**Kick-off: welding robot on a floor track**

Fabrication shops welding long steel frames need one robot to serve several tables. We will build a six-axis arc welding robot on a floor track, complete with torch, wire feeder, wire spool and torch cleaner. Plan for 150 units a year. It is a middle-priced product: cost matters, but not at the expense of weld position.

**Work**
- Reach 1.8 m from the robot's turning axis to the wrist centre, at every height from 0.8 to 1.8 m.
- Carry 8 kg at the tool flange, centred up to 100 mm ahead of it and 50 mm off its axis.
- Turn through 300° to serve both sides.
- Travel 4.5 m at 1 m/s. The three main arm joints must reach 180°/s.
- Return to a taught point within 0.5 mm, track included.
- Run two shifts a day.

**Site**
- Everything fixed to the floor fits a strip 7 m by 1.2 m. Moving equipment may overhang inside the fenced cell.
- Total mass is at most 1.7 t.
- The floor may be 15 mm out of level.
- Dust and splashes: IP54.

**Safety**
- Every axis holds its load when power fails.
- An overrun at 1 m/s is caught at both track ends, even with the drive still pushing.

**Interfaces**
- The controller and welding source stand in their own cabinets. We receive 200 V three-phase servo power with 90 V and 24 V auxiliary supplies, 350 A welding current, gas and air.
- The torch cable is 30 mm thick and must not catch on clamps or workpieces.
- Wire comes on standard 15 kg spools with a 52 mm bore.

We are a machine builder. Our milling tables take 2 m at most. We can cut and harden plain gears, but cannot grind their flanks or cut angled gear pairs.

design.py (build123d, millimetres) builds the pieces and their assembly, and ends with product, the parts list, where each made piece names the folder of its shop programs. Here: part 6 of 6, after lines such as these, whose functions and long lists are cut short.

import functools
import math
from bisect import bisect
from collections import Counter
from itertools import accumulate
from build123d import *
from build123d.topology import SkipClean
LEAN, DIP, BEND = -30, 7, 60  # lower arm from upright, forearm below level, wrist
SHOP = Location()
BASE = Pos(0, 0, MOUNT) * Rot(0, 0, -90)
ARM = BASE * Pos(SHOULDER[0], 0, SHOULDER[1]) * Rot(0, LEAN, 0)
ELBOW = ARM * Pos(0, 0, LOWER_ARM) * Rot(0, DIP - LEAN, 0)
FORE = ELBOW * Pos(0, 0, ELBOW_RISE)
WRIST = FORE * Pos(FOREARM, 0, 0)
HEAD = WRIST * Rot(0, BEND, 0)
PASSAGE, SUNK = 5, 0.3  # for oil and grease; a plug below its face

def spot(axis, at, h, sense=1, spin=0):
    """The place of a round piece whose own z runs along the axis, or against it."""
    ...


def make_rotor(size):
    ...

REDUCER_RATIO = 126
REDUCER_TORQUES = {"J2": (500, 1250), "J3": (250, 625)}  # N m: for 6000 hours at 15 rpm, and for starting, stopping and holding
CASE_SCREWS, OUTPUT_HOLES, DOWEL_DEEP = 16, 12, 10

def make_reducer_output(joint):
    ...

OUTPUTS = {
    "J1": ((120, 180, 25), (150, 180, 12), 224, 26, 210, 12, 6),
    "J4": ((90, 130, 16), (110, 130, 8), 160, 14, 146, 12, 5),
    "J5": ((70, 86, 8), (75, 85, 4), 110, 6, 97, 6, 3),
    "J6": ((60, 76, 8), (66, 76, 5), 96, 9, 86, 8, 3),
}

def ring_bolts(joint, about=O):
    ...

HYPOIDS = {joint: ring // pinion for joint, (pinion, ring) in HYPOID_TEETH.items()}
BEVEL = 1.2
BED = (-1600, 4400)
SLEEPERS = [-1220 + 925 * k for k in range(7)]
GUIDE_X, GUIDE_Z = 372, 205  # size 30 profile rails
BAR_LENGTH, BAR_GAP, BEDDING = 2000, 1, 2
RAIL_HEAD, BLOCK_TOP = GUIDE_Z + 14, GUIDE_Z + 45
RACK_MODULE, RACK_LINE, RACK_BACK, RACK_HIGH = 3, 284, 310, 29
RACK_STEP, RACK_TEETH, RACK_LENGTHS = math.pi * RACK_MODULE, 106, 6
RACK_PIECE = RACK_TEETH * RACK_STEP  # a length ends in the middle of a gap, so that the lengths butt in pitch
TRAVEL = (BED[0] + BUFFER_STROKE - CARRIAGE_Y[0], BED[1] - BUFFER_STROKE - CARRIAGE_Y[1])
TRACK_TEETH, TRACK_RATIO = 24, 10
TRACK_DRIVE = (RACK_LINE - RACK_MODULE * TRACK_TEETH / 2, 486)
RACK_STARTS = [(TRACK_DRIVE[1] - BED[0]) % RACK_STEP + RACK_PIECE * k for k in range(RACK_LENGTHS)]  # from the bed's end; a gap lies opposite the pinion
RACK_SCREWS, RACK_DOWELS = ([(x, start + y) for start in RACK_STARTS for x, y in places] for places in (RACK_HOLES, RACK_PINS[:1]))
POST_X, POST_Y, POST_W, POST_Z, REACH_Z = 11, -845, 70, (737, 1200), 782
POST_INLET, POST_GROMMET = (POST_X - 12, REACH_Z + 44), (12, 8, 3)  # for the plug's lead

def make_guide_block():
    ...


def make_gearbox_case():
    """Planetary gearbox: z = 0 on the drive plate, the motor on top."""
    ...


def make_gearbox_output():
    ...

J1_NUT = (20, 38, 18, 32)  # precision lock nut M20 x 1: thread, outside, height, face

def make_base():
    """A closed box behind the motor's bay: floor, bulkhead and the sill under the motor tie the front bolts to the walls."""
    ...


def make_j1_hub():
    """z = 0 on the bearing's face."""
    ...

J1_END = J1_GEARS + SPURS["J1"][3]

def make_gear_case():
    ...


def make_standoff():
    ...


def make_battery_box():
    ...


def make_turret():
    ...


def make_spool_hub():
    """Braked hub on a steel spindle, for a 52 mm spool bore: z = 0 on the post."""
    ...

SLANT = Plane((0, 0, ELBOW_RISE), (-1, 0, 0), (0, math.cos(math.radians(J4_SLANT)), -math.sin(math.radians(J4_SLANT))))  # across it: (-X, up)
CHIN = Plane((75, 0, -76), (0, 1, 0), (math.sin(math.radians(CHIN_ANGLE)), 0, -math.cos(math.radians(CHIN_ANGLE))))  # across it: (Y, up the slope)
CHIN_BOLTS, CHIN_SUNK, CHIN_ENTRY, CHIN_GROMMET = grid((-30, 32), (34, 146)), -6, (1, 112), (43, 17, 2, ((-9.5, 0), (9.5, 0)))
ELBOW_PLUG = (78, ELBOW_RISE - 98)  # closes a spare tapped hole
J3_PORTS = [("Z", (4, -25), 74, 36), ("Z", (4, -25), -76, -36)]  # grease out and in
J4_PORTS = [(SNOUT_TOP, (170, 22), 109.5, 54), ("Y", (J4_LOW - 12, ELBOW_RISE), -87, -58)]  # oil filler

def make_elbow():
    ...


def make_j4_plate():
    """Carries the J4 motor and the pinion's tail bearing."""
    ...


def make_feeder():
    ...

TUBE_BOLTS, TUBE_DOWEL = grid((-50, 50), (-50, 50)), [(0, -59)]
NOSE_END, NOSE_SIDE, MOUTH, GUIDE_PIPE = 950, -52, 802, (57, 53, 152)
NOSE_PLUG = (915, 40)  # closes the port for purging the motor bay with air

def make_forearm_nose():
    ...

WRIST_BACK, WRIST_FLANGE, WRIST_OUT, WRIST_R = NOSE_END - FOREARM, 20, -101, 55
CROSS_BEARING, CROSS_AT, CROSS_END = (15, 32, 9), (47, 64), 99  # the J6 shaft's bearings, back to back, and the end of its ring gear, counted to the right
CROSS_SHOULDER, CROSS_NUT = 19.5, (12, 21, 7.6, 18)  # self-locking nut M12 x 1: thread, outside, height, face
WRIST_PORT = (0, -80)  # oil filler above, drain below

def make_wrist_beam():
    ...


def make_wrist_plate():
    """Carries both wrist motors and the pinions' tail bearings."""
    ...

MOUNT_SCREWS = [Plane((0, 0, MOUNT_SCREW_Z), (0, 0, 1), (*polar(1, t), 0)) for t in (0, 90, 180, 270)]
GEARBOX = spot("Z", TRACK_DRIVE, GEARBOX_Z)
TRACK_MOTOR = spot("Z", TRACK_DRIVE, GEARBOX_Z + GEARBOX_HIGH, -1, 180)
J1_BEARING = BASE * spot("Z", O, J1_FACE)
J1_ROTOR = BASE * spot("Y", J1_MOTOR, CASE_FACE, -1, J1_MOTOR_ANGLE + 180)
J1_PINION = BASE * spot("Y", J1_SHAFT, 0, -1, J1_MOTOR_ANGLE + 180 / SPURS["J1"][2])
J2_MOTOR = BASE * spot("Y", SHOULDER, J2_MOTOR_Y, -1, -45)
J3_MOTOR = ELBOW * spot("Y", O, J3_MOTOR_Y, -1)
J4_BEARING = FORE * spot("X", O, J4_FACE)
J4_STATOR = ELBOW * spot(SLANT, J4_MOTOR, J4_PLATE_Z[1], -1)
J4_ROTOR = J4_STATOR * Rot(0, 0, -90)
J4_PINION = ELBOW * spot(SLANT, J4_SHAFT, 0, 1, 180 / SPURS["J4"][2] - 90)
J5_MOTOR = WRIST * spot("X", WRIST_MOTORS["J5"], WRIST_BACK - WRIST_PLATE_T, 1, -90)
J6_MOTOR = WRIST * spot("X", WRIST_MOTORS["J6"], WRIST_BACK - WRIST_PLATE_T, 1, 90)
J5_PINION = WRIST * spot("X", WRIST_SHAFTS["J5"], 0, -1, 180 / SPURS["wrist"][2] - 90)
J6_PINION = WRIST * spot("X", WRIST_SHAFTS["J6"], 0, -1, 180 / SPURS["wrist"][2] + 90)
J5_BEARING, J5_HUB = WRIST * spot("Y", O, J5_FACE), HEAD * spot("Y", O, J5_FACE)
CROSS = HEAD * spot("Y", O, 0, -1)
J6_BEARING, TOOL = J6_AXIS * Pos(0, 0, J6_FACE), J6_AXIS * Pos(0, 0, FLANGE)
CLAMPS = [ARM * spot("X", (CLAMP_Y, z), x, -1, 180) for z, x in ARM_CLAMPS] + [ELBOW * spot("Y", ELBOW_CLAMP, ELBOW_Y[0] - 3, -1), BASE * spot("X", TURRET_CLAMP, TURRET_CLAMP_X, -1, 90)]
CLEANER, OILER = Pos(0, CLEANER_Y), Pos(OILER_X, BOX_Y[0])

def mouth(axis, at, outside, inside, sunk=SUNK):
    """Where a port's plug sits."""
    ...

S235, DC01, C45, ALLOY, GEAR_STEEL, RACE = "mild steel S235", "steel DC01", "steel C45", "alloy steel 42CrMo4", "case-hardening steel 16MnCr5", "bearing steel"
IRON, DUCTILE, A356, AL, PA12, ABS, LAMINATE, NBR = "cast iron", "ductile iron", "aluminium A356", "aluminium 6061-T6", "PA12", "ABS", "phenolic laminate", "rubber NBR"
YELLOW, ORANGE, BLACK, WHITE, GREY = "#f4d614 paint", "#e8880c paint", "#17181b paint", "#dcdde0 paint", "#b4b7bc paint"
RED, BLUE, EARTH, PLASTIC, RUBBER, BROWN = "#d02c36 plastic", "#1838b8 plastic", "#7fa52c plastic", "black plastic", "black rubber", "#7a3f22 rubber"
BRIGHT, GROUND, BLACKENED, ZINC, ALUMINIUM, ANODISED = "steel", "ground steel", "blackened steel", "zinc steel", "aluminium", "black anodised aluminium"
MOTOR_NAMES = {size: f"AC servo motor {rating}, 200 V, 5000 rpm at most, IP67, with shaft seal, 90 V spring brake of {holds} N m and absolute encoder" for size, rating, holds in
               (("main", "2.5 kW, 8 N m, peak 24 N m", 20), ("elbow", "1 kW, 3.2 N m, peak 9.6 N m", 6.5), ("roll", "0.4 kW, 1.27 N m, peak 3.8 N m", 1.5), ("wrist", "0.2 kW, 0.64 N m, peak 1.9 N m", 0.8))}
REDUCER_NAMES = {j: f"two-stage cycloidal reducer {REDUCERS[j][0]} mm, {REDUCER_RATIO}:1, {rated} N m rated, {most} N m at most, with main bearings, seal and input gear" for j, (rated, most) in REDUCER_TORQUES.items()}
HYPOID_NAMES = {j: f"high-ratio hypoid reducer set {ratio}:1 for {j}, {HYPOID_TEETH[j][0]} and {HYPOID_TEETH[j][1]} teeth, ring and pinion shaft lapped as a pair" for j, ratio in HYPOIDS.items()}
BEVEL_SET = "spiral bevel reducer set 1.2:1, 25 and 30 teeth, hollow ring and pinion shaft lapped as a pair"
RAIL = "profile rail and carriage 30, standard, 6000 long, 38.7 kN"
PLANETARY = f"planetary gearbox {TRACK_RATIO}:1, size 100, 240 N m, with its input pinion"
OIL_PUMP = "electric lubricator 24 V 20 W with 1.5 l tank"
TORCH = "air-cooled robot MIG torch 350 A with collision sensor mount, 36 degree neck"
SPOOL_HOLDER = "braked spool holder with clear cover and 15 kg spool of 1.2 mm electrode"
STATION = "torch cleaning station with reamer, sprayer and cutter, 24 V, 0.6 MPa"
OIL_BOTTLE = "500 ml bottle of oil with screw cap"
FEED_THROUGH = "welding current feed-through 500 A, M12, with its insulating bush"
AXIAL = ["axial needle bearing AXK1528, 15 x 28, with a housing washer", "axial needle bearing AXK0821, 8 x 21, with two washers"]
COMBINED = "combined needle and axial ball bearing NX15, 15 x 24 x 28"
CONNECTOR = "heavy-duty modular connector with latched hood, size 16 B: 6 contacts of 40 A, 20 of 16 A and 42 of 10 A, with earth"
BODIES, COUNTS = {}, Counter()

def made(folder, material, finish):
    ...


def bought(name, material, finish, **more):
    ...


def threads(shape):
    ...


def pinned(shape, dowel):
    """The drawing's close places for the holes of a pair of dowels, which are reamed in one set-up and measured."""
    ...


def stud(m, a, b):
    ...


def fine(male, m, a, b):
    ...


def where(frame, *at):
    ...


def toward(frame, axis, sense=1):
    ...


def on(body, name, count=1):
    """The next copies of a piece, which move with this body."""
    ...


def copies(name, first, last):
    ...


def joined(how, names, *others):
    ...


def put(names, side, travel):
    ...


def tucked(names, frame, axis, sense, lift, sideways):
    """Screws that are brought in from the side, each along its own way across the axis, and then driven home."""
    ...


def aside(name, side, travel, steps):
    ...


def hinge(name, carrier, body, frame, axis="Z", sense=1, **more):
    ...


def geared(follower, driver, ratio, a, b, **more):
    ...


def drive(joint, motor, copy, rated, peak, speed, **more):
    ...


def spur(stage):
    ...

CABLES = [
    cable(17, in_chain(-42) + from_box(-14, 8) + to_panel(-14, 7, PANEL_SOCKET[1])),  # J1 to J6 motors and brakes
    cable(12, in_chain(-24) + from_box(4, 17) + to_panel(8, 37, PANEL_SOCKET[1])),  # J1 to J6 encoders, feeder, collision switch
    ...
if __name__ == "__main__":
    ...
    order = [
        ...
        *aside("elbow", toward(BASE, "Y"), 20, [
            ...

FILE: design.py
            put(on("elbow", "Cap screw M6x20", 4), toward(J3_MOTOR, "Z", -1), 22),
            *aside("J4 pinion shaft", toward(ELBOW, SLANT), 120, [
                put(on("J4 pinion", "J4 hypoid pinion"), toward(ELBOW, SLANT), 10),
                put(on("elbow", "Bearing 32004 outer") + on("J4 pinion", "Bearing 32004 inner"), toward(ELBOW, SLANT, -1), 50),
                put(on("J4 pinion", "Key 6x6x10"), toward(J4_PINION, "X"), 8),
                put(on("J4 pinion", "J4 spur wheel"), toward(ELBOW, SLANT), 30),
                put(on("J4 pinion", "Shim ring 17"), toward(ELBOW, SLANT), 16),
                put(on("elbow", "Bearing 30203 outer") + on("J4 pinion", "Bearing 30203 inner"), toward(ELBOW, SLANT), 16),
            ]),
            put(on("elbow", "Dowel 4x12", 2), toward(ELBOW, SLANT), 55),
            put(on("elbow", "J4 motor plate"), toward(ELBOW, SLANT), 60),
            put(on("elbow", "Cap screw M5x30", 4), toward(ELBOW, SLANT), 32),
            *aside("J4 motor", toward(ELBOW, SLANT), 70, [
                put(on("elbow", "Roll motor stator") + on("J4 rotor", "Roll motor rotor") + on("elbow", "Roll motor brake") + on("elbow", "Roll motor encoder"), toward(J4_STATOR, "Z", -1), 60),
                put(on("J4 rotor", "Key 5x5x10"), toward(J4_ROTOR, "X"), 8),
                put(on("elbow", "Roll motor O-ring"), toward(J4_STATOR, "Z"), 36),
                put(on("J4 rotor", "J4 motor pinion"), toward(ELBOW, SLANT, -1), 32),
                put(on("J4 rotor", "End washer 20"), toward(J4_ROTOR, "Z"), 6),
                put(on("J4 rotor", "Cap screw M5x10"), toward(J4_ROTOR, "Z"), 12),
            ]),
            put(on("elbow", "Cap screw M4x16", 4), toward(J4_STATOR, "Z", -1), 18),
            put(on("elbow", "Chin plate"), toward(ELBOW, CHIN), 15),
            put(on("elbow", "Button screw M4x8", 4), toward(ELBOW, CHIN), 10),
            put(on("elbow", "Chin grommet"), toward(ELBOW * spot(CHIN, CHIN_ENTRY, CHIN_SUNK + 2), "Z"), 10),
            put(on("elbow", "Screw plug M10"), toward(ELBOW * spot("X", ELBOW_PLUG, 230), "Z"), 10),
            put(on("elbow", "Screw plug M8"), toward(ELBOW * mouth(*J3_PORTS[0]), "Z"), 10),
            put(on("elbow", "Screw plug M8"), toward(ELBOW * mouth(*J3_PORTS[1]), "Z"), 10),
            put(on("elbow", "Screw plug M10"), toward(ELBOW * mouth(*J4_PORTS[0], 1.5), "Z"), 10),
            put(on("elbow", "Screw plug M10"), toward(ELBOW * mouth(*J4_PORTS[1]), "Z"), 10),
            put(on("elbow", "Harness clamp"), toward(CLAMPS[2], "Z"), 10),
            put(on("elbow", "Clamp sleeve", 2), toward(CLAMPS[2], "Z"), 16),
            put(on("elbow", "Cap screw M6x25", 2), toward(CLAMPS[2], "Z"), 27),
        ]),
        put(on("arm", "Cap screw M8x25", OUTPUT_HOLES - 1), toward(ARM, "Y", -1), 27),
        put(on("arm", "Harness clamp"), toward(CLAMPS[0], "Z"), 10),
        put(on("arm", "Clamp sleeve", 2), toward(CLAMPS[0], "Z"), 16),
        put(on("arm", "Cap screw M6x25", 2), toward(CLAMPS[0], "Z"), 27),
        put(on("arm", "Harness clamp"), toward(CLAMPS[1], "Z"), 10),
        put(on("arm", "Clamp sleeve", 2), toward(CLAMPS[1], "Z"), 16),
        put(on("arm", "Cap screw M6x25", 2), toward(CLAMPS[1], "Z"), 27),
        put(on("turret", "Harness clamp"), toward(CLAMPS[3], "Z"), 10),
        put(on("turret", "Clamp sleeve", 2), toward(CLAMPS[3], "Z"), 16),
        put(on("turret", "Cap screw M6x25", 2), toward(CLAMPS[3], "Z"), 27),
        put(on("elbow", "J3 hood"), toward(BASE, "Y"), 110),
        put(on("elbow", "Cap screw M4x12", 2), toward(ELBOW, "Y"), 14),
        put(on("elbow", "J4 cover"), toward(ELBOW, SLANT), 110),
        put(on("elbow", "Cap screw M4x12", 4), toward(ELBOW, SLANT), 110),
        *aside("forearm", toward(FORE, "X"), 170, [
            put(on("forearm", "J4 hub"), toward(FORE, "X"), 10),
            put(on("forearm", "Dowel 6x16"), toward(FORE, "X"), 10),
            put(on("elbow", "J4 bearing outer") + on("forearm", "J4 bearing inner"), toward(FORE, "X", -1), 150),
            put(on("forearm", "J4 hypoid ring"), toward(FORE, "X", -1), 130),
            *aside("J4 sealed ring", toward(J4_BEARING, "Z"), 25, [
                put(on("elbow", "J4 bearing ring"), toward(J4_BEARING, "Z"), 10),
                put(on("elbow", "J4 lip seal"), toward(J4_BEARING, "Z"), 14),
            ]),
            put(on("forearm", "Forearm tube"), toward(FORE, "X"), 10),
            put(on("forearm", "Cap screw M5x55", 8), toward(FORE, "X", -1), 57),
        ]),
        *tucked(on("elbow", "Cap screw M5x16", 12), J4_BEARING, "Z", 1, 24, ring_bolts("J4")),
        put(on("elbow", "J4 rear seal"), toward(FORE, "X", -1), 14),
        put(on("forearm", "Centring ring"), toward(FORE, "X"), 12),
        put(on("forearm", "Forearm bush"), toward(FORE, "X"), 14),
        put(on("forearm", "Dowel 6x16"), toward(FORE, "X"), 10),
        *aside("forearm nose", toward(FORE, "X"), 15, [
            put(on("forearm", "Forearm nose"), toward(FORE, "X"), 10),
            put(on("forearm", "Guide pipe"), toward(FORE, "X"), 300),
            put(on("forearm", "Screw plug M8"), toward(FORE * spot("Y", NOSE_PLUG, NOSE_SIDE), "Z"), 10),
            put(on("forearm", "Dowel 4x12", 2), toward(FORE, "X"), 10),
        ]),
        *tucked(on("forearm", "Cap screw M8x25", 4), FORE, "X", -1, 27, TUBE_BOLTS),
        *aside("wrist beam", toward(FORE, "X"), 150, [
            put(on("forearm", "Wrist beam"), toward(FORE, "X"), 10),
            put(on("forearm", "Screw plug M6"), toward(WRIST * spot("Z", WRIST_PORT, WRIST_R + 1 - SUNK), "Z"), 8),
            put(on("forearm", "Screw plug M6"), toward(WRIST * spot("Z", WRIST_PORT, SUNK - WRIST_R - 1, -1), "Z"), 8),
            put(on("forearm", "Dowel 4x12", 2), toward(FORE, "X", -1), 10),
            put(on("forearm", "Bearing HK1512", 2), toward(FORE, "X", -1), 110),
            put(on("forearm", "Bearing NK1516"), toward(FORE, "X", -1), 45),
            put(on("forearm", "Bearing NX15 outer") + on("J6 pinion", "Bearing NX15 washer"), toward(FORE, "X", -1), 45),
            put(on("forearm", "Bearing AXK1528 washer") + on("J5 pinion", "Bearing AXK1528 cage"), toward(FORE, "X", -1), 25),
            *aside("J5 pinion shaft", toward(FORE, "X", -1), 130, [
                put(on("J5 pinion", "J5 hypoid pinion"), toward(FORE, "X", -1), 10),
                put(on("J5 pinion", "Key 3x3x8"), toward(J5_PINION, "X"), 8),
                put(on("J5 pinion", "Wrist spur wheel"), toward(FORE, "X", -1), 20),
                put(on("forearm", "Bearing AXK0821 washer") + on("J5 pinion", "Bearing AXK0821 cage"), toward(FORE, "X", -1), 8),
            ]),
            *aside("J6 pinion shaft", toward(FORE, "X", -1), 145, [
                put(on("J6 pinion", "J6 hypoid pinion"), toward(FORE, "X", -1), 10),
                put(on("J6 pinion", "Key 3x3x8"), toward(J6_PINION, "X"), 8),
                put(on("J6 pinion", "Wrist spur wheel"), toward(FORE, "X", -1), 20),
                put(on("forearm", "Bearing AXK0821 washer") + on("J6 pinion", "Bearing AXK0821 cage"), toward(FORE, "X", -1), 8),
            ]),
            put(on("forearm", "Peel shim 8", 2), toward(FORE, "X", -1), 8),
            put(on("forearm", "Wrist motor plate"), toward(FORE, "X", -1), 15),
            *aside("J5 motor", toward(FORE, "X", -1), 35, [
                put(on("forearm", "Wrist motor stator") + on("J5 rotor", "Wrist motor rotor") + on("forearm", "Wrist motor brake") + on("forearm", "Wrist motor encoder"), toward(J5_MOTOR, "Z", -1), 60),
                put(on("J5 rotor", "Key 2x2x8"), toward(J5_MOTOR, "X"), 8),
                put(on("forearm", "Wrist motor O-ring"), toward(J5_MOTOR, "Z"), 29),
                put(on("J5 rotor", "Wrist motor pinion"), toward(FORE, "X"), 24),
                put(on("J5 rotor", "End washer 11"), toward(J5_MOTOR, "Z"), 6),
                put(on("J5 rotor", "Cap screw M3x8"), toward(J5_MOTOR, "Z"), 10),
            ]),
            *aside("J6 motor", toward(FORE, "X", -1), 35, [
                put(on("forearm", "Wrist motor stator") + on("J6 rotor", "Wrist motor rotor") + on("forearm", "Wrist motor brake") + on("forearm", "Wrist motor encoder"), toward(J6_MOTOR, "Z", -1), 60),
                put(on("J6 rotor", "Key 2x2x8"), toward(J6_MOTOR, "X"), 8),
                put(on("forearm", "Wrist motor O-ring"), toward(J6_MOTOR, "Z"), 29),
                put(on("J6 rotor", "Wrist motor pinion"), toward(FORE, "X"), 24),
                put(on("J6 rotor", "End washer 11"), toward(J6_MOTOR, "Z"), 6),
                put(on("J6 rotor", "Cap screw M3x8"), toward(J6_MOTOR, "Z"), 10),
            ]),
            put(on("forearm", "Cap screw M3x25", 8), toward(WRIST, "X", -1), 27),
        ]),
        put(on("forearm", "Cap screw M4x30", 6), toward(FORE, "X"), 32),
        *aside("J5 hub", toward(HEAD, "Y"), 60, [
            put(on("head", "J5 hub"), toward(HEAD, "Y", -1), 10),
            put(on("head", "Bearing 7002 outer") + on("cross shaft", "Bearing 7002 inner"), toward(HEAD, "Y"), 12),
            put(on("cross shaft", "J6 inner spacer"), toward(HEAD, "Y", -1), 20),
            put(on("head", "Bearing 7002 outer") + on("cross shaft", "Bearing 7002 inner"), toward(HEAD, "Y", -1), 12),
            put(on("cross shaft", "J6 bevel pinion"), toward(HEAD, "Y"), 70),
            put(on("cross shaft", "Key 5x5x12"), toward(CROSS, "X"), 8),
            put(on("head", "Dowel 4x12"), toward(HEAD, "Y"), 10),
            *aside("J5 sealed ring", toward(HEAD, "Y", -1), 60, [
                put(on("forearm", "J5 bearing ring"), toward(J5_BEARING, "Z"), 10),
                put(on("forearm", "J5 lip seal"), toward(J5_BEARING, "Z"), 10),
            ]),
            put(on("forearm", "J5 bearing outer") + on("head", "J5 bearing inner"), toward(HEAD, "Y", -1), 50),
            put(on("head", "J5 hypoid ring"), toward(HEAD, "Y", -1), 40),
            put(on("head", "Cap screw M4x12", 6), toward(HEAD, "Y", -1), 20),
        ]),
        put(on("forearm", "Cap screw M3x10", 6), toward(J5_BEARING, "Z"), 25),
        *aside("wrist head", toward(FORE, "Y"), 30, [
            put(on("head", "Wrist head"), toward(HEAD, "X"), 10),
            put(on("head", "J6 tail seal"), toward(HEAD, "X"), 50),
            *aside("tool flange", toward(HEAD, "X"), 60, [
                put(on("flange", "Tool flange"), toward(HEAD, "X"), 10),
                put(on("head", "J6 bearing outer") + on("flange", "J6 bearing inner"), toward(HEAD, "X", -1), 50),
                put(on("flange", "J6 bevel ring"), toward(HEAD, "X", -1), 40),
            ]),
            *aside("J6 sealed ring", toward(J6_BEARING, "Z"), 20, [
                put(on("head", "J6 bearing ring"), toward(J6_BEARING, "Z"), 10),
                put(on("head", "J6 lip seal"), toward(J6_BEARING, "Z"), 11),
            ]),
            put(on("head", "Cap screw M3x10", 8), toward(J6_BEARING, "Z"), 12),
        ]),
        put(on("head", "Cap screw M4x16", 5), toward(HEAD, "Y"), 18),
        put(on("cross shaft", "J6 hypoid ring"), toward(FORE, "Y", -1), 40),
        put(on("cross shaft", "J6 lock nut"), toward(CROSS, "Z"), 12),
        put(on("forearm", "Wrist cap"), toward(FORE, "Y", -1), 15),
        put(on("forearm", "Cap screw M4x10", 6), toward(WRIST, "Y", -1), 12),
        put(on("forearm", "Hatch gasket"), toward(FORE, "Y", -1), 10),
        put(on("forearm", "Forearm hatch"), toward(FORE, "Y", -1), 10),
        put(on("forearm", "Cap screw M4x10", 4), toward(FORE, "Y", -1), 12),
        put(on("elbow", "Feeder bracket"), toward(ELBOW, "X", -1), 15),
        put(on("elbow", "Cap screw M6x16", 4), toward(ELBOW, "X", -1), 18),
        put(on("elbow", "Wire feeder"), toward(ELBOW, "Z"), 30),
        put(on("elbow", "Cap screw M6x16", 4), toward(ELBOW, "Z", -1), 18),
        put(on("flange", "Dowel 4x12"), toward(TOOL, "Z"), 10),
        put(on("flange", "Torch adapter"), toward(HEAD, "X"), 10),
        put(on("flange", "Cap screw M4x12", 8), toward(TOOL, "Z"), 25),
        put(on("flange", "Dowel 4x12"), toward(TOOL, "Z"), 10),
        put(on("flange", "Torch mount") + on("flange", "Torch boot") + on("flange", "Torch body") + on("flange", "Torch neck") + on("flange", "Torch sleeve") + on("flange", "Torch tip holder") + on("flange", "Torch nozzle"), toward(HEAD, "X"), 20),
        put(on("flange", "Cap screw M4x10"), toward(TOOL, MOUNT_SCREWS[0]), 15),
        put(on("flange", "Cap screw M4x10"), toward(TOOL, MOUNT_SCREWS[1]), 15),
        put(on("flange", "Cap screw M4x10"), toward(TOOL, MOUNT_SCREWS[2]), 15),
        *tucked(on("flange", "Cap screw M4x10"), TOOL, MOUNT_SCREWS[3], 1, 15, [(0, 320)]),
        *aside("spool bracket", toward(SHOP, "Z"), 20, [
            put(on("turret", "Spool bracket"), toward(SHOP, "Z"), 10),
            put(on("turret", "Spool post"), toward(BASE, "X", -1), 10),
            *aside("spool", toward(BASE, "Y"), 20, [
                put(on("turret", "Spool hub") + on("turret", "Spool cover") + on("turret", "Spool") + on("turret", "Wire coil"), toward(BASE, "Y"), 10),
            ]),
            put(on("turret", "Guide arm"), toward(BASE, "Y"), 10),
            put(on("turret", "Cap screw M10x20", 2), toward(BASE, "Y", -1), 45),
            put(on("turret", "Conduit fitting"), toward(SHOP, "Z"), 40),
        ]),
        put(on("turret", "Cap screw M10x25", 2), toward(BASE, "Z"), 27),
        *aside("cleaner arm", toward(SHOP, "Y", -1), 20, [
            put(on("carriage", "Stay plate"), toward(SHOP, "Y", -1), 10),
            put(on("carriage", "Stay tube"), toward(SHOP, "Y", -1), 10),
            put(on("carriage", "Cleaner post"), toward(SHOP, "Y", -1), 10),
            put(on("carriage", "Post cap"), toward(SHOP, "Z", -1), 10),
            put(on("carriage", "Cleaner plate"), toward(SHOP, "Y", -1), 10),
            put(on("carriage", "Post grommet"), toward(spot("Y", POST_INLET, POST_Y + POST_W / 2), "Z"), 10),
        ]),
        put(on("carriage", "Cap screw M10x25", 4), toward(SHOP, "Y", -1), 27),
        put(on("carriage", "Cleaner frame") + on("carriage", "Cleaner guard") + on("carriage", "Cleaner cylinder") + on("carriage", "Cleaner gauge") + on("carriage", "Cleaner silencer")
            + on("carriage", "Cleaner bottle") + on("carriage", "Cleaner bottle cap") + on("carriage", "Cleaner fittings"), toward(SHOP, "Y", -1), 20),
        put(on("carriage", "Cap screw M8x20", 2), toward(CLEANER, "Y", -1), 22),
        put(on("carriage", "Spatter tray"), toward(SHOP, "Y", -1), 20),
        put(on("carriage", "Cap screw M8x12", 2), toward(CLEANER, "Y", -1), 14),
        put(on("carriage", "Cleaner plug"), toward(SHOP, "Z", -1), 12),
        put(on("carriage", "Bottle") + on("carriage", "Bottle cap"), toward(SHOP, "Z"), 20),
        put(on("carriage", "Bottle") + on("carriage", "Bottle cap"), toward(SHOP, "Z"), 20),
    ]

    product = {
        "name": "Six-axis welding robot on a floor track",
        "yearly": 150,
        "pieces": {
            "Sleeper": made("sleeper", S235, WHITE),
            "Left beam": made("left_beam", S235, WHITE),
            "Right beam": made("right_beam", S235, WHITE),
            "Cross tube": made("cross_tube", S235, WHITE),
            "Stringer": made("stringer", S235, WHITE),
            "Left guide bar": made("left_guide_bar", S235, WHITE),
            "Right guide bar": made("right_guide_bar", S235, WHITE),
            "Right middle guide bar": made("right_middle_guide_bar", S235, WHITE),
            "Right far guide bar": made("right_far_guide_bar", S235, WHITE),
            "Bar bedding": bought("steel-filled epoxy chocking resin for machine ways, poured", "epoxy", "grey plastic", grams=1300),
            "End plate": made("end_plate", S235, WHITE),
            "Thin nut M16": {"bought": "ISO4035 M16"},
            "Cap screw M16x50": {"bought": "ISO4762 M16x50"},
            "Floor pad": made("floor_pad", S235, WHITE),
            "Set screw M16x80": {"bought": "ISO4026 M16x80"},
            "Washer M16": {"bought": "ISO7089 M16"},
            "Nut M16": {"bought": "ISO4032 M16"},
            "Profile rail": bought(RAIL, RACE, GROUND, grams=26800),
            "Guide block": bought(RAIL, RACE, GROUND, grams=880, threads=threads(make_guide_block())),
            "Cap screw M8x25": {"bought": "ISO4762 M8x25"},
            "Rack": bought(f"rack module 3, 29 x 29, hardened, {RACK_TEETH} teeth, {RACK_PIECE:.2f} long, with ends for butting", C45, BRIGHT),
            "Dowel 8x40": {"bought": "ISO2338 8x40"},
            "Front deck plate": bought("tread plate 3 mm, cut and drilled to order, front length", S235, GREY),
            "Clinch nut M6": {"bought": "CLINCH M6"},
            "Deck grommet": bought("slit push-in rubber cable bush with a barb, 110 outside, 70 inside, for 3 mm sheet", "rubber", RUBBER, flexible=True),
            "Reference switch": bought("inductive proximity switch 24 V, range 5 mm, on a foot", "PA6", PLASTIC, grams=90),
            "Cap screw M6x12": {"bought": "ISO4762 M6x12"},
            "Earth lug": bought("ring terminal M5 for 10 mm2, tinned", "copper", ZINC),
            "Toothed washer M5": bought("serrated lock washer DIN6798 A, 5.3 x 10 x 0.6", "spring steel", ZINC),
            "Cap screw M5x8": {"bought": "ISO4762 M5x8"},
            "Deck plate": bought("tread plate 3 mm, cut and drilled to order", S235, GREY),
            "Button screw M6x10": {"bought": "ISO7380 M6x10"},
            "Track buffer": bought("hydraulic shock absorber 45 x 50 stroke, 680 J, with square flange", "steel", BLACKENED, grams=1550),
            "Limit switch": bought("inductive proximity switch 24 V, range 5 mm to the side, normally closed, on a foot", "PA6", PLASTIC, grams=90),
            "Drag chain run": bought("drag chain 125 x 38 inside, R 100: fixed run", "PA6", PLASTIC),
            "Chain hood": made("chain_hood", DC01, WHITE),
            "Cap screw M6x10": {"bought": "ISO4762 M6x10"},
            "Carriage plate": made("carriage_plate", S235, ORANGE),
            "Block bracket": made("block_bracket", S235, ORANGE),
            "Cap screw M10x25": {"bought": "ISO4762 M10x25"},
            "Switch dog": made("switch_dog", S235, BLACK),
            "Cap screw M5x12": {"bought": "ISO4762 M5x12"},
            "Metering block": bought("five-way oil metering block for 4 mm tube", "brass", "brass", grams=220),
            "Tube clip": bought("rubber-lined clip for a 4 mm tube, band 12, M5", "steel", ZINC, grams=5),
            "Cap screw M5x30": {"bought": "ISO4762 M5x30"},
            "Drive plate": made("drive_plate", S235, BLACKENED),
            "Track gearbox case": bought(PLANETARY, "aluminium", ALUMINIUM, grams=3600, threads=threads(make_gearbox_case())),
            "Track gearbox output": bought(PLANETARY, "steel", BRIGHT, grams=1500, threads=threads(make_gearbox_output())),
            "Cap screw M8x16": {"bought": "ISO4762 M8x16"},
            "Key 8x7x20": bought("round-ended feather key, 8 wide, 7 high, 20 long, C45", C45, BRIGHT),
            "Track pinion": made("track_pinion", GEAR_STEEL, BRIGHT),
            "End washer 32": bought("large washer M8, 8.4 x 32 x 2", "steel", ZINC),
            "Washer M10": {"bought": "ISO7089 M10"},
            "Cap screw M10x30": {"bought": "ISO4762 M10x30"},
            "Main motor stator": bought(MOTOR_NAMES["main"], "electrical steel", BLACK, grams=5600),
            "Main motor rotor": bought(MOTOR_NAMES["main"], "steel", BRIGHT, grams=2300, threads=threads(make_rotor("main"))),
            "Main motor brake": bought(MOTOR_NAMES["main"], "steel", BLACK, grams=1700),
            "Main motor encoder": bought(MOTOR_NAMES["main"], "plastic", RED, grams=500),
            "Key 6x6x20": bought("round-ended feather key, 6 wide, 6 high, 20 long, C45", C45, BRIGHT),
            "Track gearbox input": bought(PLANETARY, "steel", BRIGHT, grams=600),
            "Cap screw M6x20": {"bought": "ISO4762 M6x20"},
            "Short side cover": made("short_side_cover", DC01, WHITE),
            "Side cover": made("side_cover", DC01, WHITE),
            "Cover splice": made("cover_splice", S235, ZINC),
            "Button screw M5x8": {"bought": "ISO7380 M5x8"},
            "Drive box": made("drive_box", DC01, ORANGE),
            "Drive box back": made("drive_box_back", DC01, ORANGE),
            "Outlet grommet": bought("slit push-in rubber cable bush with a barb, 110 outside, 58 inside, for 3 mm sheet", "rubber", RUBBER, flexible=True),
            "Inlet grommet": bought("push-in rubber cable bush with a barb, 20 outside, 15 inside, for 3 mm sheet", "rubber", RUBBER, flexible=True),
            "Drive box lid": made("drive_box_lid", DC01, BLACK),
            "Button screw M3x5": {"bought": "ISO7380 M3x5"},
            "Drag chain bend": bought("drag chain 125 x 38 inside, R 100: moving end", "PA6", PLASTIC),
            "Lubricator head": bought(OIL_PUMP, "plastic", PLASTIC, grams=1800),
            "Lubricator tank": bought(OIL_PUMP, "PC", "#8a4510 plastic", grams=1500),
            "Pedestal foot": made("pedestal_foot", S235, ORANGE),
            "Pedestal column": made("pedestal_column", S235, ORANGE),
            "Pedestal top": made("pedestal_top", S235, ORANGE),
            "Cap screw M16x40": {"bought": "ISO4762 M16x40"},
            "Base": made("base", IRON, BLACK),
            "Cap screw M16x35": {"bought": "ISO4762 M16x35"},
            "Cable pipe": made("cable_pipe", C45, BLACKENED),
            "Bulkhead grommet": bought("slit push-in rubber cable bush with a barb, 32 outside, 12 inside, for an 8 mm wall", "rubber", RUBBER, flexible=True),

            "Encoder grommet": bought("slit push-in rubber cable bush with a barb, 20 outside, 6 inside, for an 8 mm wall", "rubber", RUBBER, flexible=True),
            "Base clamp": made("base_clamp", PA12, PLASTIC),
            "Pipe bush": made("pipe_bush", NBR, RUBBER),
            "J1 hypoid pinion": bought(HYPOID_NAMES["J1"], GEAR_STEEL, GROUND, threads=[fine(True, J1_NUT[0], J1_END - 1.5, J1_END + J1_NUT[2] + 2)]),
            "Bearing 32206 outer": bought("tapered roller bearing, size 32206 B, steep angle, 30 x 62 x 21.25", RACE, GROUND),
            "Bearing 32206 inner": bought("tapered roller bearing, size 32206 B, steep angle, 30 x 62 x 21.25", RACE, GROUND),
            "Bearing 31306 outer": bought("tapered roller bearing, size 31306, 30 x 72 x 20.75", RACE, GROUND),
            "Bearing 31306 inner": bought("tapered roller bearing, size 31306, 30 x 72 x 20.75", RACE, GROUND),
            "J1 spacer": made("j1_spacer", C45, BRIGHT),
            "J1 inner spacer": made("j1_inner_spacer", C45, GROUND),
            "J1 lock nut": bought("precision lock nut M20x1, 38 x 18, with locking pins, 80 kN axial", "steel", BLACKENED, threads=[fine(False, J1_NUT[0], 0, J1_NUT[2])]),
            "Breather M6": bought("flush breather plug M6, 6 long, with hexagon socket and oil-repellent filter", "steel", BLACKENED, threads=[stud(6, 0, -6)]),
            "Breather M10": bought("flush breather plug M10, 8 long, with hexagon socket and oil-repellent filter", "steel", BLACKENED, threads=[stud(10, 0, -8)]),
            "J1 motor stator": bought(MOTOR_NAMES["main"], "electrical steel", BLACK, grams=5600),
            "J1 hub": made("j1_hub", C45, BLACKENED),
            "J1 bearing outer": bought("crossed roller bearing 120 x 180 x 25, split outer ring", RACE, GROUND),
            "J1 bearing inner": bought("crossed roller bearing 120 x 180 x 25, split outer ring", RACE, GROUND),
            "J1 hypoid ring": bought(HYPOID_NAMES["J1"], GEAR_STEEL, GROUND),
            "J1 bearing ring": made("j1_bearing_ring", C45, BLACKENED),
            "J1 lip seal": bought("rotary shaft seal 150 x 180 x 12, type A, fkm", "rubber FKM", RUBBER),
            "Pipe seal": bought("rotary shaft seal 70 x 90 x 10, type A, fkm", "rubber FKM", RUBBER),
            "Dowel 6x16": {"bought": "ISO2338 6x16"},
            "J1 gear case": made("j1_gear_case", IRON, BLACK),
            "Main motor O-ring": {"bought": "ORING 110x2"},
            "J1 motor pinion": made("j1_motor_pinion", GEAR_STEEL, BRIGHT),
            "End washer 28": bought("large washer M6, 6.4 x 28 x 2", "steel", ZINC),
            "Cap screw M8x30": {"bought": "ISO4762 M8x30"},
            "J1 spur wheel": made("j1_spur_wheel", GEAR_STEEL, BRIGHT),
            "J1 gear cover": made("j1_gear_cover", A356, BLACK),
            "Cap screw M5x16": {"bought": "ISO4762 M5x16"},
            "Screw plug M12": bought("hexagon socket screw plug M12, 10 long, with a sealing coat on its thread", "steel", BLACKENED, threads=[stud(12, 0, -10)]),
            "Screw plug M8": bought("hexagon socket screw plug M8, 8 long, with a sealing coat on its thread", "steel", BLACKENED, threads=[stud(8, 0, -8)]),
            "Screw plug M10": bought("hexagon socket screw plug M10, 8 long, with a sealing coat on its thread", "steel", BLACKENED, threads=[stud(10, 0, -8)]),
            "Motor apron": made("motor_apron", DC01, BLACK),
            "Button screw M5x10": {"bought": "ISO7380 M5x10"},
            "Panel gasket": made("panel_gasket", NBR, RUBBER),
            "Connector panel": made("connector_panel", S235, BLACK),
            "Cap screw M5x6": {"bought": "ISO4762 M5x6"},
            "Panel socket": bought(CONNECTOR, "aluminium", GREY, grams=320),
            "Panel plug": bought(CONNECTOR, "aluminium", GREY, grams=380),
            "Cap screw M4x10": {"bought": "ISO4762 M4x10"},
            "Welding terminal": bought(FEED_THROUGH, "brass", "brass", grams=140, threads=[stud(12, 0, -30)]),
            "Terminal bush": bought(FEED_THROUGH, "PA6-GF30", PLASTIC, grams=22),
            "Terminal washer": bought("insulating washer 12.2 x 34 x 6", LAMINATE, PLASTIC),
            "Welding lug": bought("cranked cable lug M12 for 50 mm2, tinned", "copper", ZINC),
            "Gas fitting": bought("bulkhead push-in fitting for 8 mm hose, M12", "brass", "brass", grams=45, threads=[stud(12, 0, -16)]),
            "Thin nut M12": {"bought": "ISO4035 M12"},
            "Board standoff": bought("hexagon standoff M3 x 8, male and female", "brass", "brass", threads=threads(make_standoff()) + [stud(3, 0, -5)]),
            "Battery board": made("battery_board", "FR4", "green plastic"),
            "Cap screw M3x6": {"bought": "ISO4762 M3x6"},
            "Battery box": bought("panel battery case for 4 cells, 6 V, with spring contacts and brass inserts", "ABS", PLASTIC, grams=45, threads=threads(make_battery_box())),
            "Backup cell": {"bought": "CELL AA"},
            "Battery lid": made("battery_lid", PA12, PLASTIC),
            "Button screw M4x8": {"bought": "ISO7380 M4x8"},
            "Turret": made("turret", DUCTILE, YELLOW),
            "Cap screw M10x35": {"bought": "ISO4762 M10x35"},
            "Eye bolt": bought("eye bolt DIN580 M10, 230 kg, steel C15E, zinc-plated", "forged steel C15E", ZINC, grams=93, threads=[stud(10, 0, -17)]),
            "J2 reducer case": bought(REDUCER_NAMES["J2"], "steel", BLACKENED, grams=2700),
            "J2 reducer output": bought(REDUCER_NAMES["J2"], "steel", BLACKENED, grams=4600, threads=threads(make_reducer_output("J2"))),
            "Dowel 10x24": {"bought": "ISO2338 10x24"},
            "J2 O-ring": {"bought": "ORING 133.8x2"},
            "Cap screw M6x30": {"bought": "ISO4762 M6x30"},
            "J2 reducer input": bought(REDUCER_NAMES["J2"], "steel", GROUND, grams=300),
            "Lower arm": made("lower_arm", A356, YELLOW),
            "J2 stop pin": made("j2_stop_pin", C45, BLACKENED),
            "J2 buffer": bought("rubber buffer bush 28 x 40 x 28, 90 Shore A", "rubber", RUBBER),
            "Cap screw M12x55": {"bought": "ISO4762 M12x55"},
            "J2 hood": made("j2_hood", ABS, YELLOW),
            "Elbow housing": made("elbow_housing", A356, YELLOW),
            "J3 reducer case": bought(REDUCER_NAMES["J3"], "steel", BLACKENED, grams=1500),
            "J3 reducer output": bought(REDUCER_NAMES["J3"], "steel", BLACKENED, grams=2700, threads=threads(make_reducer_output("J3"))),
            "Diamond pin 10x24": bought("diamond locating pin 10 x 24, hardened and ground", "steel", GROUND),
            "Diamond pin 8x20": bought("diamond locating pin 8 x 20, hardened and ground", "steel", GROUND),
            "J3 O-ring": {"bought": "ORING 108.8x2"},
            "Elbow motor stator": bought(MOTOR_NAMES["elbow"], "electrical steel", BLACK, grams=2300),
            "Elbow motor rotor": bought(MOTOR_NAMES["elbow"], "steel", BRIGHT, grams=900, threads=threads(make_rotor("elbow"))),
            "Elbow motor brake": bought(MOTOR_NAMES["elbow"], "steel", BLACK, grams=750),
            "Elbow motor encoder": bought(MOTOR_NAMES["elbow"], "plastic", RED, grams=250),
            "Key 5x5x20": bought("round-ended feather key, 5 wide, 5 high, 20 long, C45", C45, BRIGHT),
            "Elbow motor O-ring": {"bought": "ORING 80x2"},
            "J3 reducer input": bought(REDUCER_NAMES["J3"], "steel", GROUND, grams=150),
            "Cap screw M5x20": {"bought": "ISO4762 M5x20"},
            "J4 hypoid pinion": bought(HYPOID_NAMES["J4"], GEAR_STEEL, GROUND),
            "Bearing 32004 outer": bought("tapered roller bearing, size 32004, 20 x 42 x 15", RACE, GROUND),
            "Bearing 32004 inner": bought("tapered roller bearing, size 32004, 20 x 42 x 15", RACE, GROUND),
            "Key 6x6x10": bought("round-ended feather key, 6 wide, 6 high, 10 long, C45", C45, BRIGHT),
            "J4 spur wheel": made("j4_spur_wheel", GEAR_STEEL, BRIGHT),
            "Shim ring 17": bought("shim ring DIN988, 17 x 24 x 1", "steel", BRIGHT),
            "Bearing 30203 outer": bought("tapered roller bearing, size 30203, 17 x 40 x 13.25", RACE, GROUND),
            "Bearing 30203 inner": bought("tapered roller bearing, size 30203, 17 x 40 x 13.25", RACE, GROUND),
            "J4 motor plate": made("j4_motor_plate", AL, ALUMINIUM),
            "Roll motor stator": bought(MOTOR_NAMES["roll"], "electrical steel", BLACK, grams=800),
            "Roll motor rotor": bought(MOTOR_NAMES["roll"], "steel", BRIGHT, grams=300, threads=threads(make_rotor("roll"))),
            "Roll motor brake": bought(MOTOR_NAMES["roll"], "steel", BLACK, grams=320),
            "Roll motor encoder": bought(MOTOR_NAMES["roll"], "plastic", RED, grams=110),
            "End washer 20": bought("large washer M5, 5.3 x 20 x 1.5", "steel", ZINC),
            "Key 5x5x10": bought("round-ended feather key, 5 wide, 5 high, 10 long, C45", C45, BRIGHT),
            "Roll motor O-ring": {"bought": "ORING 50x1"},
            "J4 motor pinion": made("j4_motor_pinion", GEAR_STEEL, BRIGHT),
            "Cap screw M4x16": {"bought": "ISO4762 M4x16"},
            "Chin plate": made("chin_plate", DC01, BLACK),
            "Chin grommet": bought("slit push-in rubber cable bush with a barb, 43 outside, with two ways of 17, for 2 mm sheet", "rubber", RUBBER, flexible=True),
            "Harness clamp": made("harness_clamp", PA12, PLASTIC),
            "Clamp sleeve": bought("flanged steel sleeve for M6, 10 x 14", "steel", ZINC),
            "Cap screw M6x25": {"bought": "ISO4762 M6x25"},
            "J3 hood": made("j3_hood", ABS, YELLOW),
            "Cap screw M4x12": {"bought": "ISO4762 M4x12"},
            "J4 cover": made("j4_cover", ABS, PLASTIC),
            "J4 hub": made("j4_hub", C45, BLACKENED),
            "J4 bearing outer": bought("crossed roller bearing 90 x 130 x 16, split outer ring", RACE, GROUND),
            "J4 bearing inner": bought("crossed roller bearing 90 x 130 x 16, split outer ring", RACE, GROUND),
            "J4 hypoid ring": bought(HYPOID_NAMES["J4"], GEAR_STEEL, GROUND),
            "J4 bearing ring": made("j4_bearing_ring", C45, BLACKENED),
            "J4 lip seal": bought("rotary shaft seal 110 x 130 x 8, type A, fkm", "rubber FKM", BROWN),
            "Forearm tube": made("forearm_tube", A356, YELLOW),
            "Cap screw M5x55": {"bought": "ISO4762 M5x55"},
            "J4 rear seal": bought("rotary shaft seal 65 x 80 x 8, type A, fkm", "rubber FKM", RUBBER),
            "Centring ring": made("centring_ring", AL, ALUMINIUM),
            "Forearm bush": made("forearm_bush", NBR, RUBBER),
            "Forearm nose": made("forearm_nose", A356, YELLOW),
            "Guide pipe": made("guide_pipe", AL, ALUMINIUM),
            "Dowel 4x12": {"bought": "ISO2338 4x12"},
            "Wrist beam": made("wrist_beam", A356, BLACK),
            "Screw plug M6": bought("hexagon socket screw plug M6, 6 long, with a sealing coat on its thread", "steel", BLACKENED, threads=[stud(6, 0, -6)]),
            "J5 bearing outer": bought("crossed roller bearing 70 x 86 x 8, split outer ring", RACE, GROUND),
            "J5 bearing inner": bought("crossed roller bearing 70 x 86 x 8, split outer ring", RACE, GROUND),
            "J5 bearing ring": made("j5_bearing_ring", C45, BLACKENED),
            "J5 lip seal": bought("rotary shaft seal 75 x 85 x 4, type A, fkm", "rubber FKM", RUBBER),
            "Wrist head": made("wrist_head", A356, BLACK),
            "J6 tail seal": bought("rotary shaft seal 53 x 60 x 4, type A, fkm", "rubber FKM", RUBBER),
            "Tool flange": made("tool_flange", ALLOY, BLACKENED),
            "J6 bearing outer": bought("crossed roller bearing 60 x 76 x 8, split outer ring", RACE, GROUND),
            "J6 bearing inner": bought("crossed roller bearing 60 x 76 x 8, split outer ring", RACE, GROUND),
            "J6 bevel ring": bought(BEVEL_SET, GEAR_STEEL, GROUND),
            "J6 bearing ring": made("j6_bearing_ring", C45, BLACKENED),
            "J6 lip seal": bought("rotary shaft seal 66 x 76 x 5, type A, fkm", "rubber FKM", BROWN),
            "Cap screw M3x10": {"bought": "ISO4762 M3x10"},
            "J5 hub": made("j5_hub", C45, BLACKENED),
            "Bearing 7002 outer": bought("angular contact ball bearing 7002 AC, 15 x 32 x 9", RACE, GROUND),
            "Bearing 7002 inner": bought("angular contact ball bearing 7002 AC, 15 x 32 x 9", RACE, GROUND),
            "J6 inner spacer": made("j6_inner_spacer", C45, GROUND),
            "J6 bevel pinion": bought(BEVEL_SET, GEAR_STEEL, GROUND, threads=[fine(True, CROSS_NUT[0], CROSS_END - 1.5, CROSS_END + CROSS_NUT[2] + 1)]),
            "Key 5x5x12": bought("round-ended feather key, 5 wide, 5 high, 12 long, C45", C45, BRIGHT),
            "J5 hypoid ring": bought(HYPOID_NAMES["J5"], GEAR_STEEL, GROUND),
            "Bearing HK1512": bought("drawn cup needle bearing HK1512, 15 x 21 x 12", RACE, GROUND),
            "Bearing NK1516": bought("needle bearing NK15/16, 15 x 23 x 16", RACE, GROUND),
            "Bearing AXK1528 washer": bought(AXIAL[0], RACE, GROUND),
            "Bearing AXK1528 cage": bought(AXIAL[0], RACE, GROUND),
            "Bearing AXK0821 washer": bought(AXIAL[1], RACE, GROUND),
            "Bearing AXK0821 cage": bought(AXIAL[1], RACE, GROUND),
            "J5 hypoid pinion": bought(HYPOID_NAMES["J5"], GEAR_STEEL, GROUND),
            "Key 3x3x8": bought("round-ended feather key, 3 wide, 3 high, 8 long, C45", C45, BRIGHT),
            "Wrist spur wheel": made("wrist_spur_wheel", GEAR_STEEL, BRIGHT),
            "Peel shim 8": bought("laminated peel shim ring 8.3 x 20.8 x 0.9 in layers of 0.025, peeled to about 0.5", "steel", BRIGHT),
            "Bearing NX15 outer": bought(COMBINED, RACE, GROUND),
            "Bearing NX15 washer": bought(COMBINED, RACE, GROUND),
            "J6 hypoid pinion": bought(HYPOID_NAMES["J6"], GEAR_STEEL, GROUND),
            "Wrist motor plate": made("wrist_motor_plate", AL, ALUMINIUM),
            "Wrist motor stator": bought(MOTOR_NAMES["wrist"], "electrical steel", BLACK, grams=380),
            "Wrist motor rotor": bought(MOTOR_NAMES["wrist"], "steel", BRIGHT, grams=130, threads=threads(make_rotor("wrist"))),
            "Wrist motor brake": bought(MOTOR_NAMES["wrist"], "steel", BLACK, grams=150),
            "Wrist motor encoder": bought(MOTOR_NAMES["wrist"], "plastic", RED, grams=60),
            "Key 2x2x8": bought("round-ended feather key, 2 wide, 2 high, 8 long, C45", C45, BRIGHT),
            "Wrist motor O-ring": {"bought": "ORING 30x1"},
            "Wrist motor pinion": made("wrist_motor_pinion", GEAR_STEEL, BRIGHT),
            "End washer 11": bought("large washer M3, 3.2 x 11 x 1.5", "steel", ZINC),
            "Cap screw M3x8": {"bought": "ISO4762 M3x8"},
            "Cap screw M3x25": {"bought": "ISO4762 M3x25"},
            "J6 hypoid ring": bought(HYPOID_NAMES["J6"], GEAR_STEEL, GROUND),
            "J6 lock nut": bought("self-locking slotted nut M12x1, 21 x 7.6", "steel", ZINC, threads=[fine(False, CROSS_NUT[0], 0, CROSS_NUT[2])]),
            "Cap screw M5x10": {"bought": "ISO4762 M5x10"},
            "Wrist cap": made("wrist_cap", AL, ANODISED),
            "Cap screw M4x30": {"bought": "ISO4762 M4x30"},
            "Hatch gasket": made("hatch_gasket", NBR, RUBBER),
            "Forearm hatch": made("forearm_hatch", PA12, YELLOW),
            "Feeder bracket": made("feeder_bracket", S235, BLACK),
            "Cap screw M6x16": {"bought": "ISO4762 M6x16"},
            "Wire feeder": bought("four-roll robot wire feeder, 24 V 80 W, with gas valve", "plastic", PLASTIC, grams=6200, threads=threads(make_feeder())),
            "Torch adapter": made("torch_adapter", LAMINATE, PLASTIC),
            "Torch mount": bought(TORCH, "aluminium", ALUMINIUM, grams=820),
            "Torch boot": bought(TORCH, "rubber", RUBBER, grams=70),
            "Torch body": bought(TORCH, "aluminium", ALUMINIUM, grams=260),
            "Torch neck": bought(TORCH, "stainless steel", "chrome", grams=280),
            "Torch sleeve": bought(TORCH, "plastic", PLASTIC, grams=20),
            "Torch tip holder": bought(TORCH, "brass", "brass", grams=70),
            "Torch nozzle": bought(TORCH, "copper", "chrome", grams=75),
            "Spool bracket": made("spool_bracket", S235, BLACK),
            "Spool post": made("spool_post", S235, BLACK),
            "Spool hub": bought(SPOOL_HOLDER, "PA6", PLASTIC, grams=650, threads=threads(make_spool_hub())),
            "Spool cover": bought(SPOOL_HOLDER, "PC", "clear", grams=700),
            "Spool": bought(SPOOL_HOLDER, "PS", "light grey plastic", grams=700),
            "Wire coil": bought(SPOOL_HOLDER, "steel", "copper", grams=15000),
            "Guide arm": made("guide_arm", LAMINATE, PLASTIC),
            "Cap screw M10x20": {"bought": "ISO4762 M10x20"},
            "Conduit fitting": bought("wire conduit quick coupling, M12", "steel", ZINC, grams=90, threads=[stud(12, 0, -18)]),
            "Stay plate": made("stay_plate", S235, ORANGE),
            "Stay tube": made("stay_tube", S235, ORANGE),
            "Cleaner post": made("cleaner_post", S235, ORANGE),
            "Post cap": made("post_cap", S235, ORANGE),
            "Cleaner plate": made("cleaner_plate", S235, ORANGE),
            "Post grommet": bought("push-in rubber cable bush with a barb, 12 outside, 8 inside, for 3 mm sheet", "rubber", RUBBER, flexible=True),
            "Cleaner frame": bought(STATION, "aluminium", BLACK, grams=5200),
            "Cleaner guard": bought(STATION, "steel", GREY, grams=2650),
            "Cleaner cylinder": bought(STATION, "aluminium", ALUMINIUM, grams=900),
            "Cleaner gauge": bought(STATION, "aluminium", ALUMINIUM, grams=150),
            "Cleaner silencer": bought(STATION, "plastic", "white plastic", grams=20),
            "Cleaner bottle": bought(STATION, "HDPE", "white plastic", grams=130),
            "Cleaner bottle cap": bought(STATION, "PP", PLASTIC, grams=5),
            "Cleaner fittings": bought(STATION, "brass", "chrome", grams=60),
            "Cap screw M8x20": {"bought": "ISO4762 M8x20"},
            "Spatter tray": made("spatter_tray", DC01, BLACK),
            "Cap screw M8x12": {"bought": "ISO4762 M8x12"},
            "Cleaner plug": bought("sealed 7-pin plug and M12 panel socket, 24 V 5 A", "plastic", BLUE, grams=70, threads=[stud(12, 10, 0)]),
            "Bottle": bought(OIL_BOTTLE, "HDPE", "#e8dfd0 plastic", grams=420),
            "Bottle cap": bought(OIL_BOTTLE, "PP", BLUE, grams=12),
        },
        "tolerances": {
            "Base": pinned(make_base(), 6), "J1 gear case": pinned(make_gear_case(), 6),
            "Turret": pinned(make_turret(), 10), "J1 hub": pinned(make_j1_hub(), 10),
            "Elbow housing": pinned(make_elbow(), 4), "J4 motor plate": pinned(make_j4_plate(), 4),
            "Forearm nose": pinned(make_forearm_nose(), 4), "Wrist beam": pinned(make_wrist_beam(), 4), "Wrist motor plate": pinned(make_wrist_plate(), 4),
        },
        "bodies": BODIES,
        "joins": [
            *joined("weld", copies("Sleeper", 1, 7) + copies("Cross tube", 1, 5) + copies("End plate", 1, 2), "Left beam-1", "Right beam-1"),
            *joined("weld", copies("Stringer", 1, 3), *copies("Cross tube", 1, 5)),
            ["End plate-1", "Cross tube-1", "weld"], ["End plate-2", "Cross tube-5", "weld"],
            ["Pedestal foot-1", "Pedestal column-1", "weld"], ["Pedestal top-1", "Pedestal column-1", "weld"], ["Spool bracket-1", "Spool post-1", "weld"],
            ["Stay plate-1", "Stay tube-1", "weld"], *joined("weld", ["Stay tube-1", "Post cap-1", "Cleaner plate-1"], "Cleaner post-1"),
            *([f"Dowel 8x40-{k}", f"Right {('', 'middle ', 'far ')[int(y // BAR_LENGTH)]}guide bar-1", "press"] for k, (_, y) in enumerate(RACK_DOWELS, 1)),
            *joined("press", copies("Clinch nut M6", 1, 8), "Front deck plate-1"),
            *joined("press", copies("Clinch nut M6", 9, 10), "Drive box-1"),
            *joined("press", copies("Clinch nut M6", 11, 16), "Drive box back-1"),
            *joined("press", copies("Dowel 10x24", 1, 2), "Carriage plate-1"),
            *joined("press", copies("Dowel 10x24", 3, 4), "Pedestal top-1"),
            *joined("press", ["Key 8x7x20-1", "Track pinion-1"], "Track gearbox output-1"),
            ["Key 6x6x20-1", "Main motor rotor-1", "press"], ["Pipe bush-1", "Cable pipe-1", "rests"], ["J2 buffer-1", "J2 stop pin-1", "press"], ["Bearing 31306 outer-1", "J1 gear case-1", "press"],
            *joined("press", ["Cable pipe-1", "Bearing 32206 outer-1", *copies("Dowel 6x16", 1, 2)], "Base-1"),
            *joined("press", ["Key 6x6x20-3", "Bearing 32206 inner-1", "Bearing 31306 inner-1"], "J1 hypoid pinion-1"),
            *joined("press", ["Pipe seal-1", *copies("Dowel 10x24", 5, 6)], "J1 hub-1"),
            ["Key 6x6x20-2", "Main motor rotor-2", "press"],
            *([f"{j} lip seal-1", f"{j} bearing ring-1", "press"] for j in OUTPUTS),
            ["Diamond pin 10x24-1", "J2 reducer output-1", "press"], ["Key 6x6x20-4", "Main motor rotor-3", "press"],
            ["Diamond pin 8x20-1", "J3 reducer output-1", "press"], ["Key 5x5x20-1", "Elbow motor rotor-1", "press"],
            *joined("press", ["Key 6x6x10-1", "Bearing 32004 inner-1", "Bearing 30203 inner-1", "J4 spur wheel-1"], "J4 hypoid pinion-1"),
            *joined("press", ["Bearing 32004 outer-1", "J4 rear seal-1", *copies("Dowel 4x12", 1, 2)], "Elbow housing-1"), ["Bearing 30203 outer-1", "J4 motor plate-1", "press"],
            ["Key 5x5x10-1", "Roll motor rotor-1", "press"],
            ["Dowel 6x16-3", "J4 hub-1", "press"], ["Dowel 6x16-4", "Forearm tube-1", "press"], ["Forearm bush-1", "Centring ring-1", "press"],
            *joined("press", ["Guide pipe-1", *copies("Dowel 4x12", 3, 4)], "Forearm nose-1"),
            *joined("press", [*copies("Bearing HK1512", 1, 2), "Bearing NK1516-1", "Bearing NX15 outer-1", *copies("Dowel 4x12", 5, 6)], "Wrist beam-1"),
            *joined("press", ["Key 3x3x8-1", "Wrist spur wheel-1"], "J5 hypoid pinion-1"),
            *joined("press", ["Key 3x3x8-2", "Wrist spur wheel-2"], "J6 hypoid pinion-1"),
            ["Key 2x2x8-1", "Wrist motor rotor-1", "press"], ["Key 2x2x8-2", "Wrist motor rotor-2", "press"],
            *joined("press", ["Dowel 4x12-7", *copies("Bearing 7002 outer", 1, 2)], "J5 hub-1"),
            *joined("press", ["Key 5x5x12-1", *copies("Bearing 7002 inner", 1, 2)], "J6 bevel pinion-1"),
            *joined("press", ["J6 bevel ring-1", "Dowel 4x12-8"], "Tool flange-1"),
            ["Chin grommet-1", "Chin plate-1", "snap"], ["J6 tail seal-1", "Wrist head-1", "press"], ["Dowel 4x12-9", "Torch adapter-1", "press"],
            ["Bottle-1", "Pedestal foot-1", "rests"], ["Bottle-2", "Pedestal foot-1", "rests"],
        ],
        "joints": [
            {"name": "track", "type": "slide", "on": "frame", "moves": "carriage", "at": [GUIDE_X, 0, BLOCK_TOP], "axis": [0, 1, 0], "range": list(TRAVEL)},
            hinge("J1", "carriage", "turret", J1_BEARING, range=[-170, 170]),
            hinge("J2", "turret", "arm", ARM, "Y", range=[-90 - LEAN, 145 - LEAN], after={"J1": 90, "J3": -160, "J5": -BEND}),
            hinge("J3", "arm", "elbow", ELBOW, "Y", range=[-270 - DIP + LEAN, 185 - DIP + LEAN]),
            hinge("J4", "elbow", "forearm", J4_BEARING, range=[-190, 190]),
            # These are the bare arm's ranges; with a torch cable in the wrist the controller keeps J5 to 140 and J6 to 270 degrees each way
            hinge("J5", "forearm", "head", WRIST, "Y", range=[-180 - BEND, 180 - BEND]),
            hinge("J6", "head", "flange", J6_BEARING, range=[-450, 450]),
            hinge("track pinion", "carriage", "track pinion", GEARBOX),
            hinge("track rotor", "carriage", "track rotor", TRACK_MOTOR, sense=-1),
            hinge("J1 pinion", "carriage", "J1 pinion", J1_PINION),
            hinge("J1 rotor", "carriage", "J1 rotor", J1_ROTOR),
            hinge("J2 rotor", "turret", "J2 rotor", J2_MOTOR, sense=-1),
            hinge("J3 rotor", "elbow", "J3 rotor", J3_MOTOR),
            hinge("J4 pinion", "elbow", "J4 pinion", J4_PINION),
            hinge("J4 rotor", "elbow", "J4 rotor", J4_ROTOR, sense=-1),
            hinge("J5 pinion", "forearm", "J5 pinion", J5_PINION),
            hinge("J5 rotor", "forearm", "J5 rotor", J5_MOTOR, sense=-1),
            hinge("cross shaft", "head", "cross shaft", CROSS),
            hinge("J6 pinion", "forearm", "J6 pinion", J6_PINION),
            hinge("J6 rotor", "forearm", "J6 rotor", J6_MOTOR, sense=-1),
        ],
        "stops": [{"joint": "track", "at": end, "between": ["Carriage plate-1", f"Track buffer-{k}"]} for end, k in zip(TRAVEL, (1, 3))],
        "couples": [
            geared("track pinion", "track", -360 / (math.pi * RACK_MODULE * TRACK_TEETH), "Track pinion-1", f"Rack-{bisect(RACK_STARTS, TRACK_DRIVE[1] - BED[0])}"),
            geared("track rotor", "track pinion", TRACK_RATIO, "Track gearbox input-1", "Track gearbox output-1", unit=True),
            geared("J1 pinion", "J1", HYPOIDS["J1"], "J1 hypoid pinion-1", "J1 hypoid ring-1", unit=True),
            geared("J1 rotor", "J1 pinion", spur("J1"), "J1 motor pinion-1", "J1 spur wheel-1"),
            geared("J2 rotor", "J2", REDUCER_RATIO, "J2 reducer input-1", "J2 reducer output-1", unit=True),
            geared("J3 rotor", "J3", REDUCER_RATIO, "J3 reducer input-1", "J3 reducer output-1", unit=True),
            geared("J4 pinion", "J4", HYPOIDS["J4"], "J4 hypoid pinion-1", "J4 hypoid ring-1", unit=True),
            geared("J4 rotor", "J4 pinion", spur("J4"), "J4 motor pinion-1", "J4 spur wheel-1"),
            geared("J5 pinion", "J5", HYPOIDS["J5"], "J5 hypoid pinion-1", "J5 hypoid ring-1", unit=True),
            geared("J5 rotor", "J5 pinion", spur("wrist"), "Wrist motor pinion-1", "Wrist spur wheel-1"),
            geared("cross shaft", "J6", BEVEL, "J6 bevel pinion-1", "J6 bevel ring-1", unit=True),
            # The J6 ring is carried round by J5 as well, and the controller turns the J6 motor to cancel that; only the share of J6 is coupled
            geared("J6 pinion", "cross shaft", HYPOIDS["J6"], "J6 hypoid pinion-1", "J6 hypoid ring-1", unit=True),
            geared("J6 rotor", "J6 pinion", spur("wrist"), "Wrist motor pinion-2", "Wrist spur wheel-2"),
        ],
        "drives": [
            drive("track", "Main", 1, 2000, 6000, 1000),
            drive("J1", "Main", 2, 700, 1500, 210, by=["J1 motor stator-1", "Main motor rotor-2"]),
            # The amplifiers' current limits keep the peaks within what reducers and gears take; the motors of J2 and J3 could give more.
            drive("J2", "Main", 3, *REDUCER_TORQUES["J2"], 210, by=["Main motor stator-2", "Main motor rotor-3"]),
            drive("J3", "Elbow", 1, *REDUCER_TORQUES["J3"], 220),
            drive("J4", "Roll", 1, 53, 110, 430),
            drive("J5", "Wrist", 1, 27, 55, 450),
            drive("J6", "Wrist", 2, 12, 18, 720, **{"with": "J5"}),
        ],
        "tools": [{"on": "Tool flange-1", "at": where(TOOL, 0, 0, 0), "payload_kg": 8}],
        "cables": CABLES,
        "order": order,
        "show": [
            {"move": {"J1": 80, "J2": 20, "J3": -15, "track": 300}, "seconds": 1.2},
            {"move": {"J1": 90, "J2": 62, "J3": -22, "J4": 35, "J5": -15, "J6": 60}, "seconds": 1.2},
            {"move": {"track": 2600, "J4": -35, "J6": -60}, "seconds": 2.6, "steady": True},
            {"move": {"J1": 60, "J2": 15, "J3": -20, "J4": 0, "J5": -50, "J6": 180, "track": 1800}, "seconds": 1.2},
            {"move": {"J1": 0, "J2": 0, "J3": 0, "J5": 0, "J6": 0, "track": 0}, "seconds": 1.8},
        ],
        # It is anchored to the floor, and works inside a fenced cell whose screens guard arm and rack; the screens are left out
        "stands": False,
        "mounted": [f"Floor pad-{k + 1}" for k in range(2 * len(SLEEPERS))],
        "spec": {"grams": 1410000, "volts": 200, "ip": 54},
    }
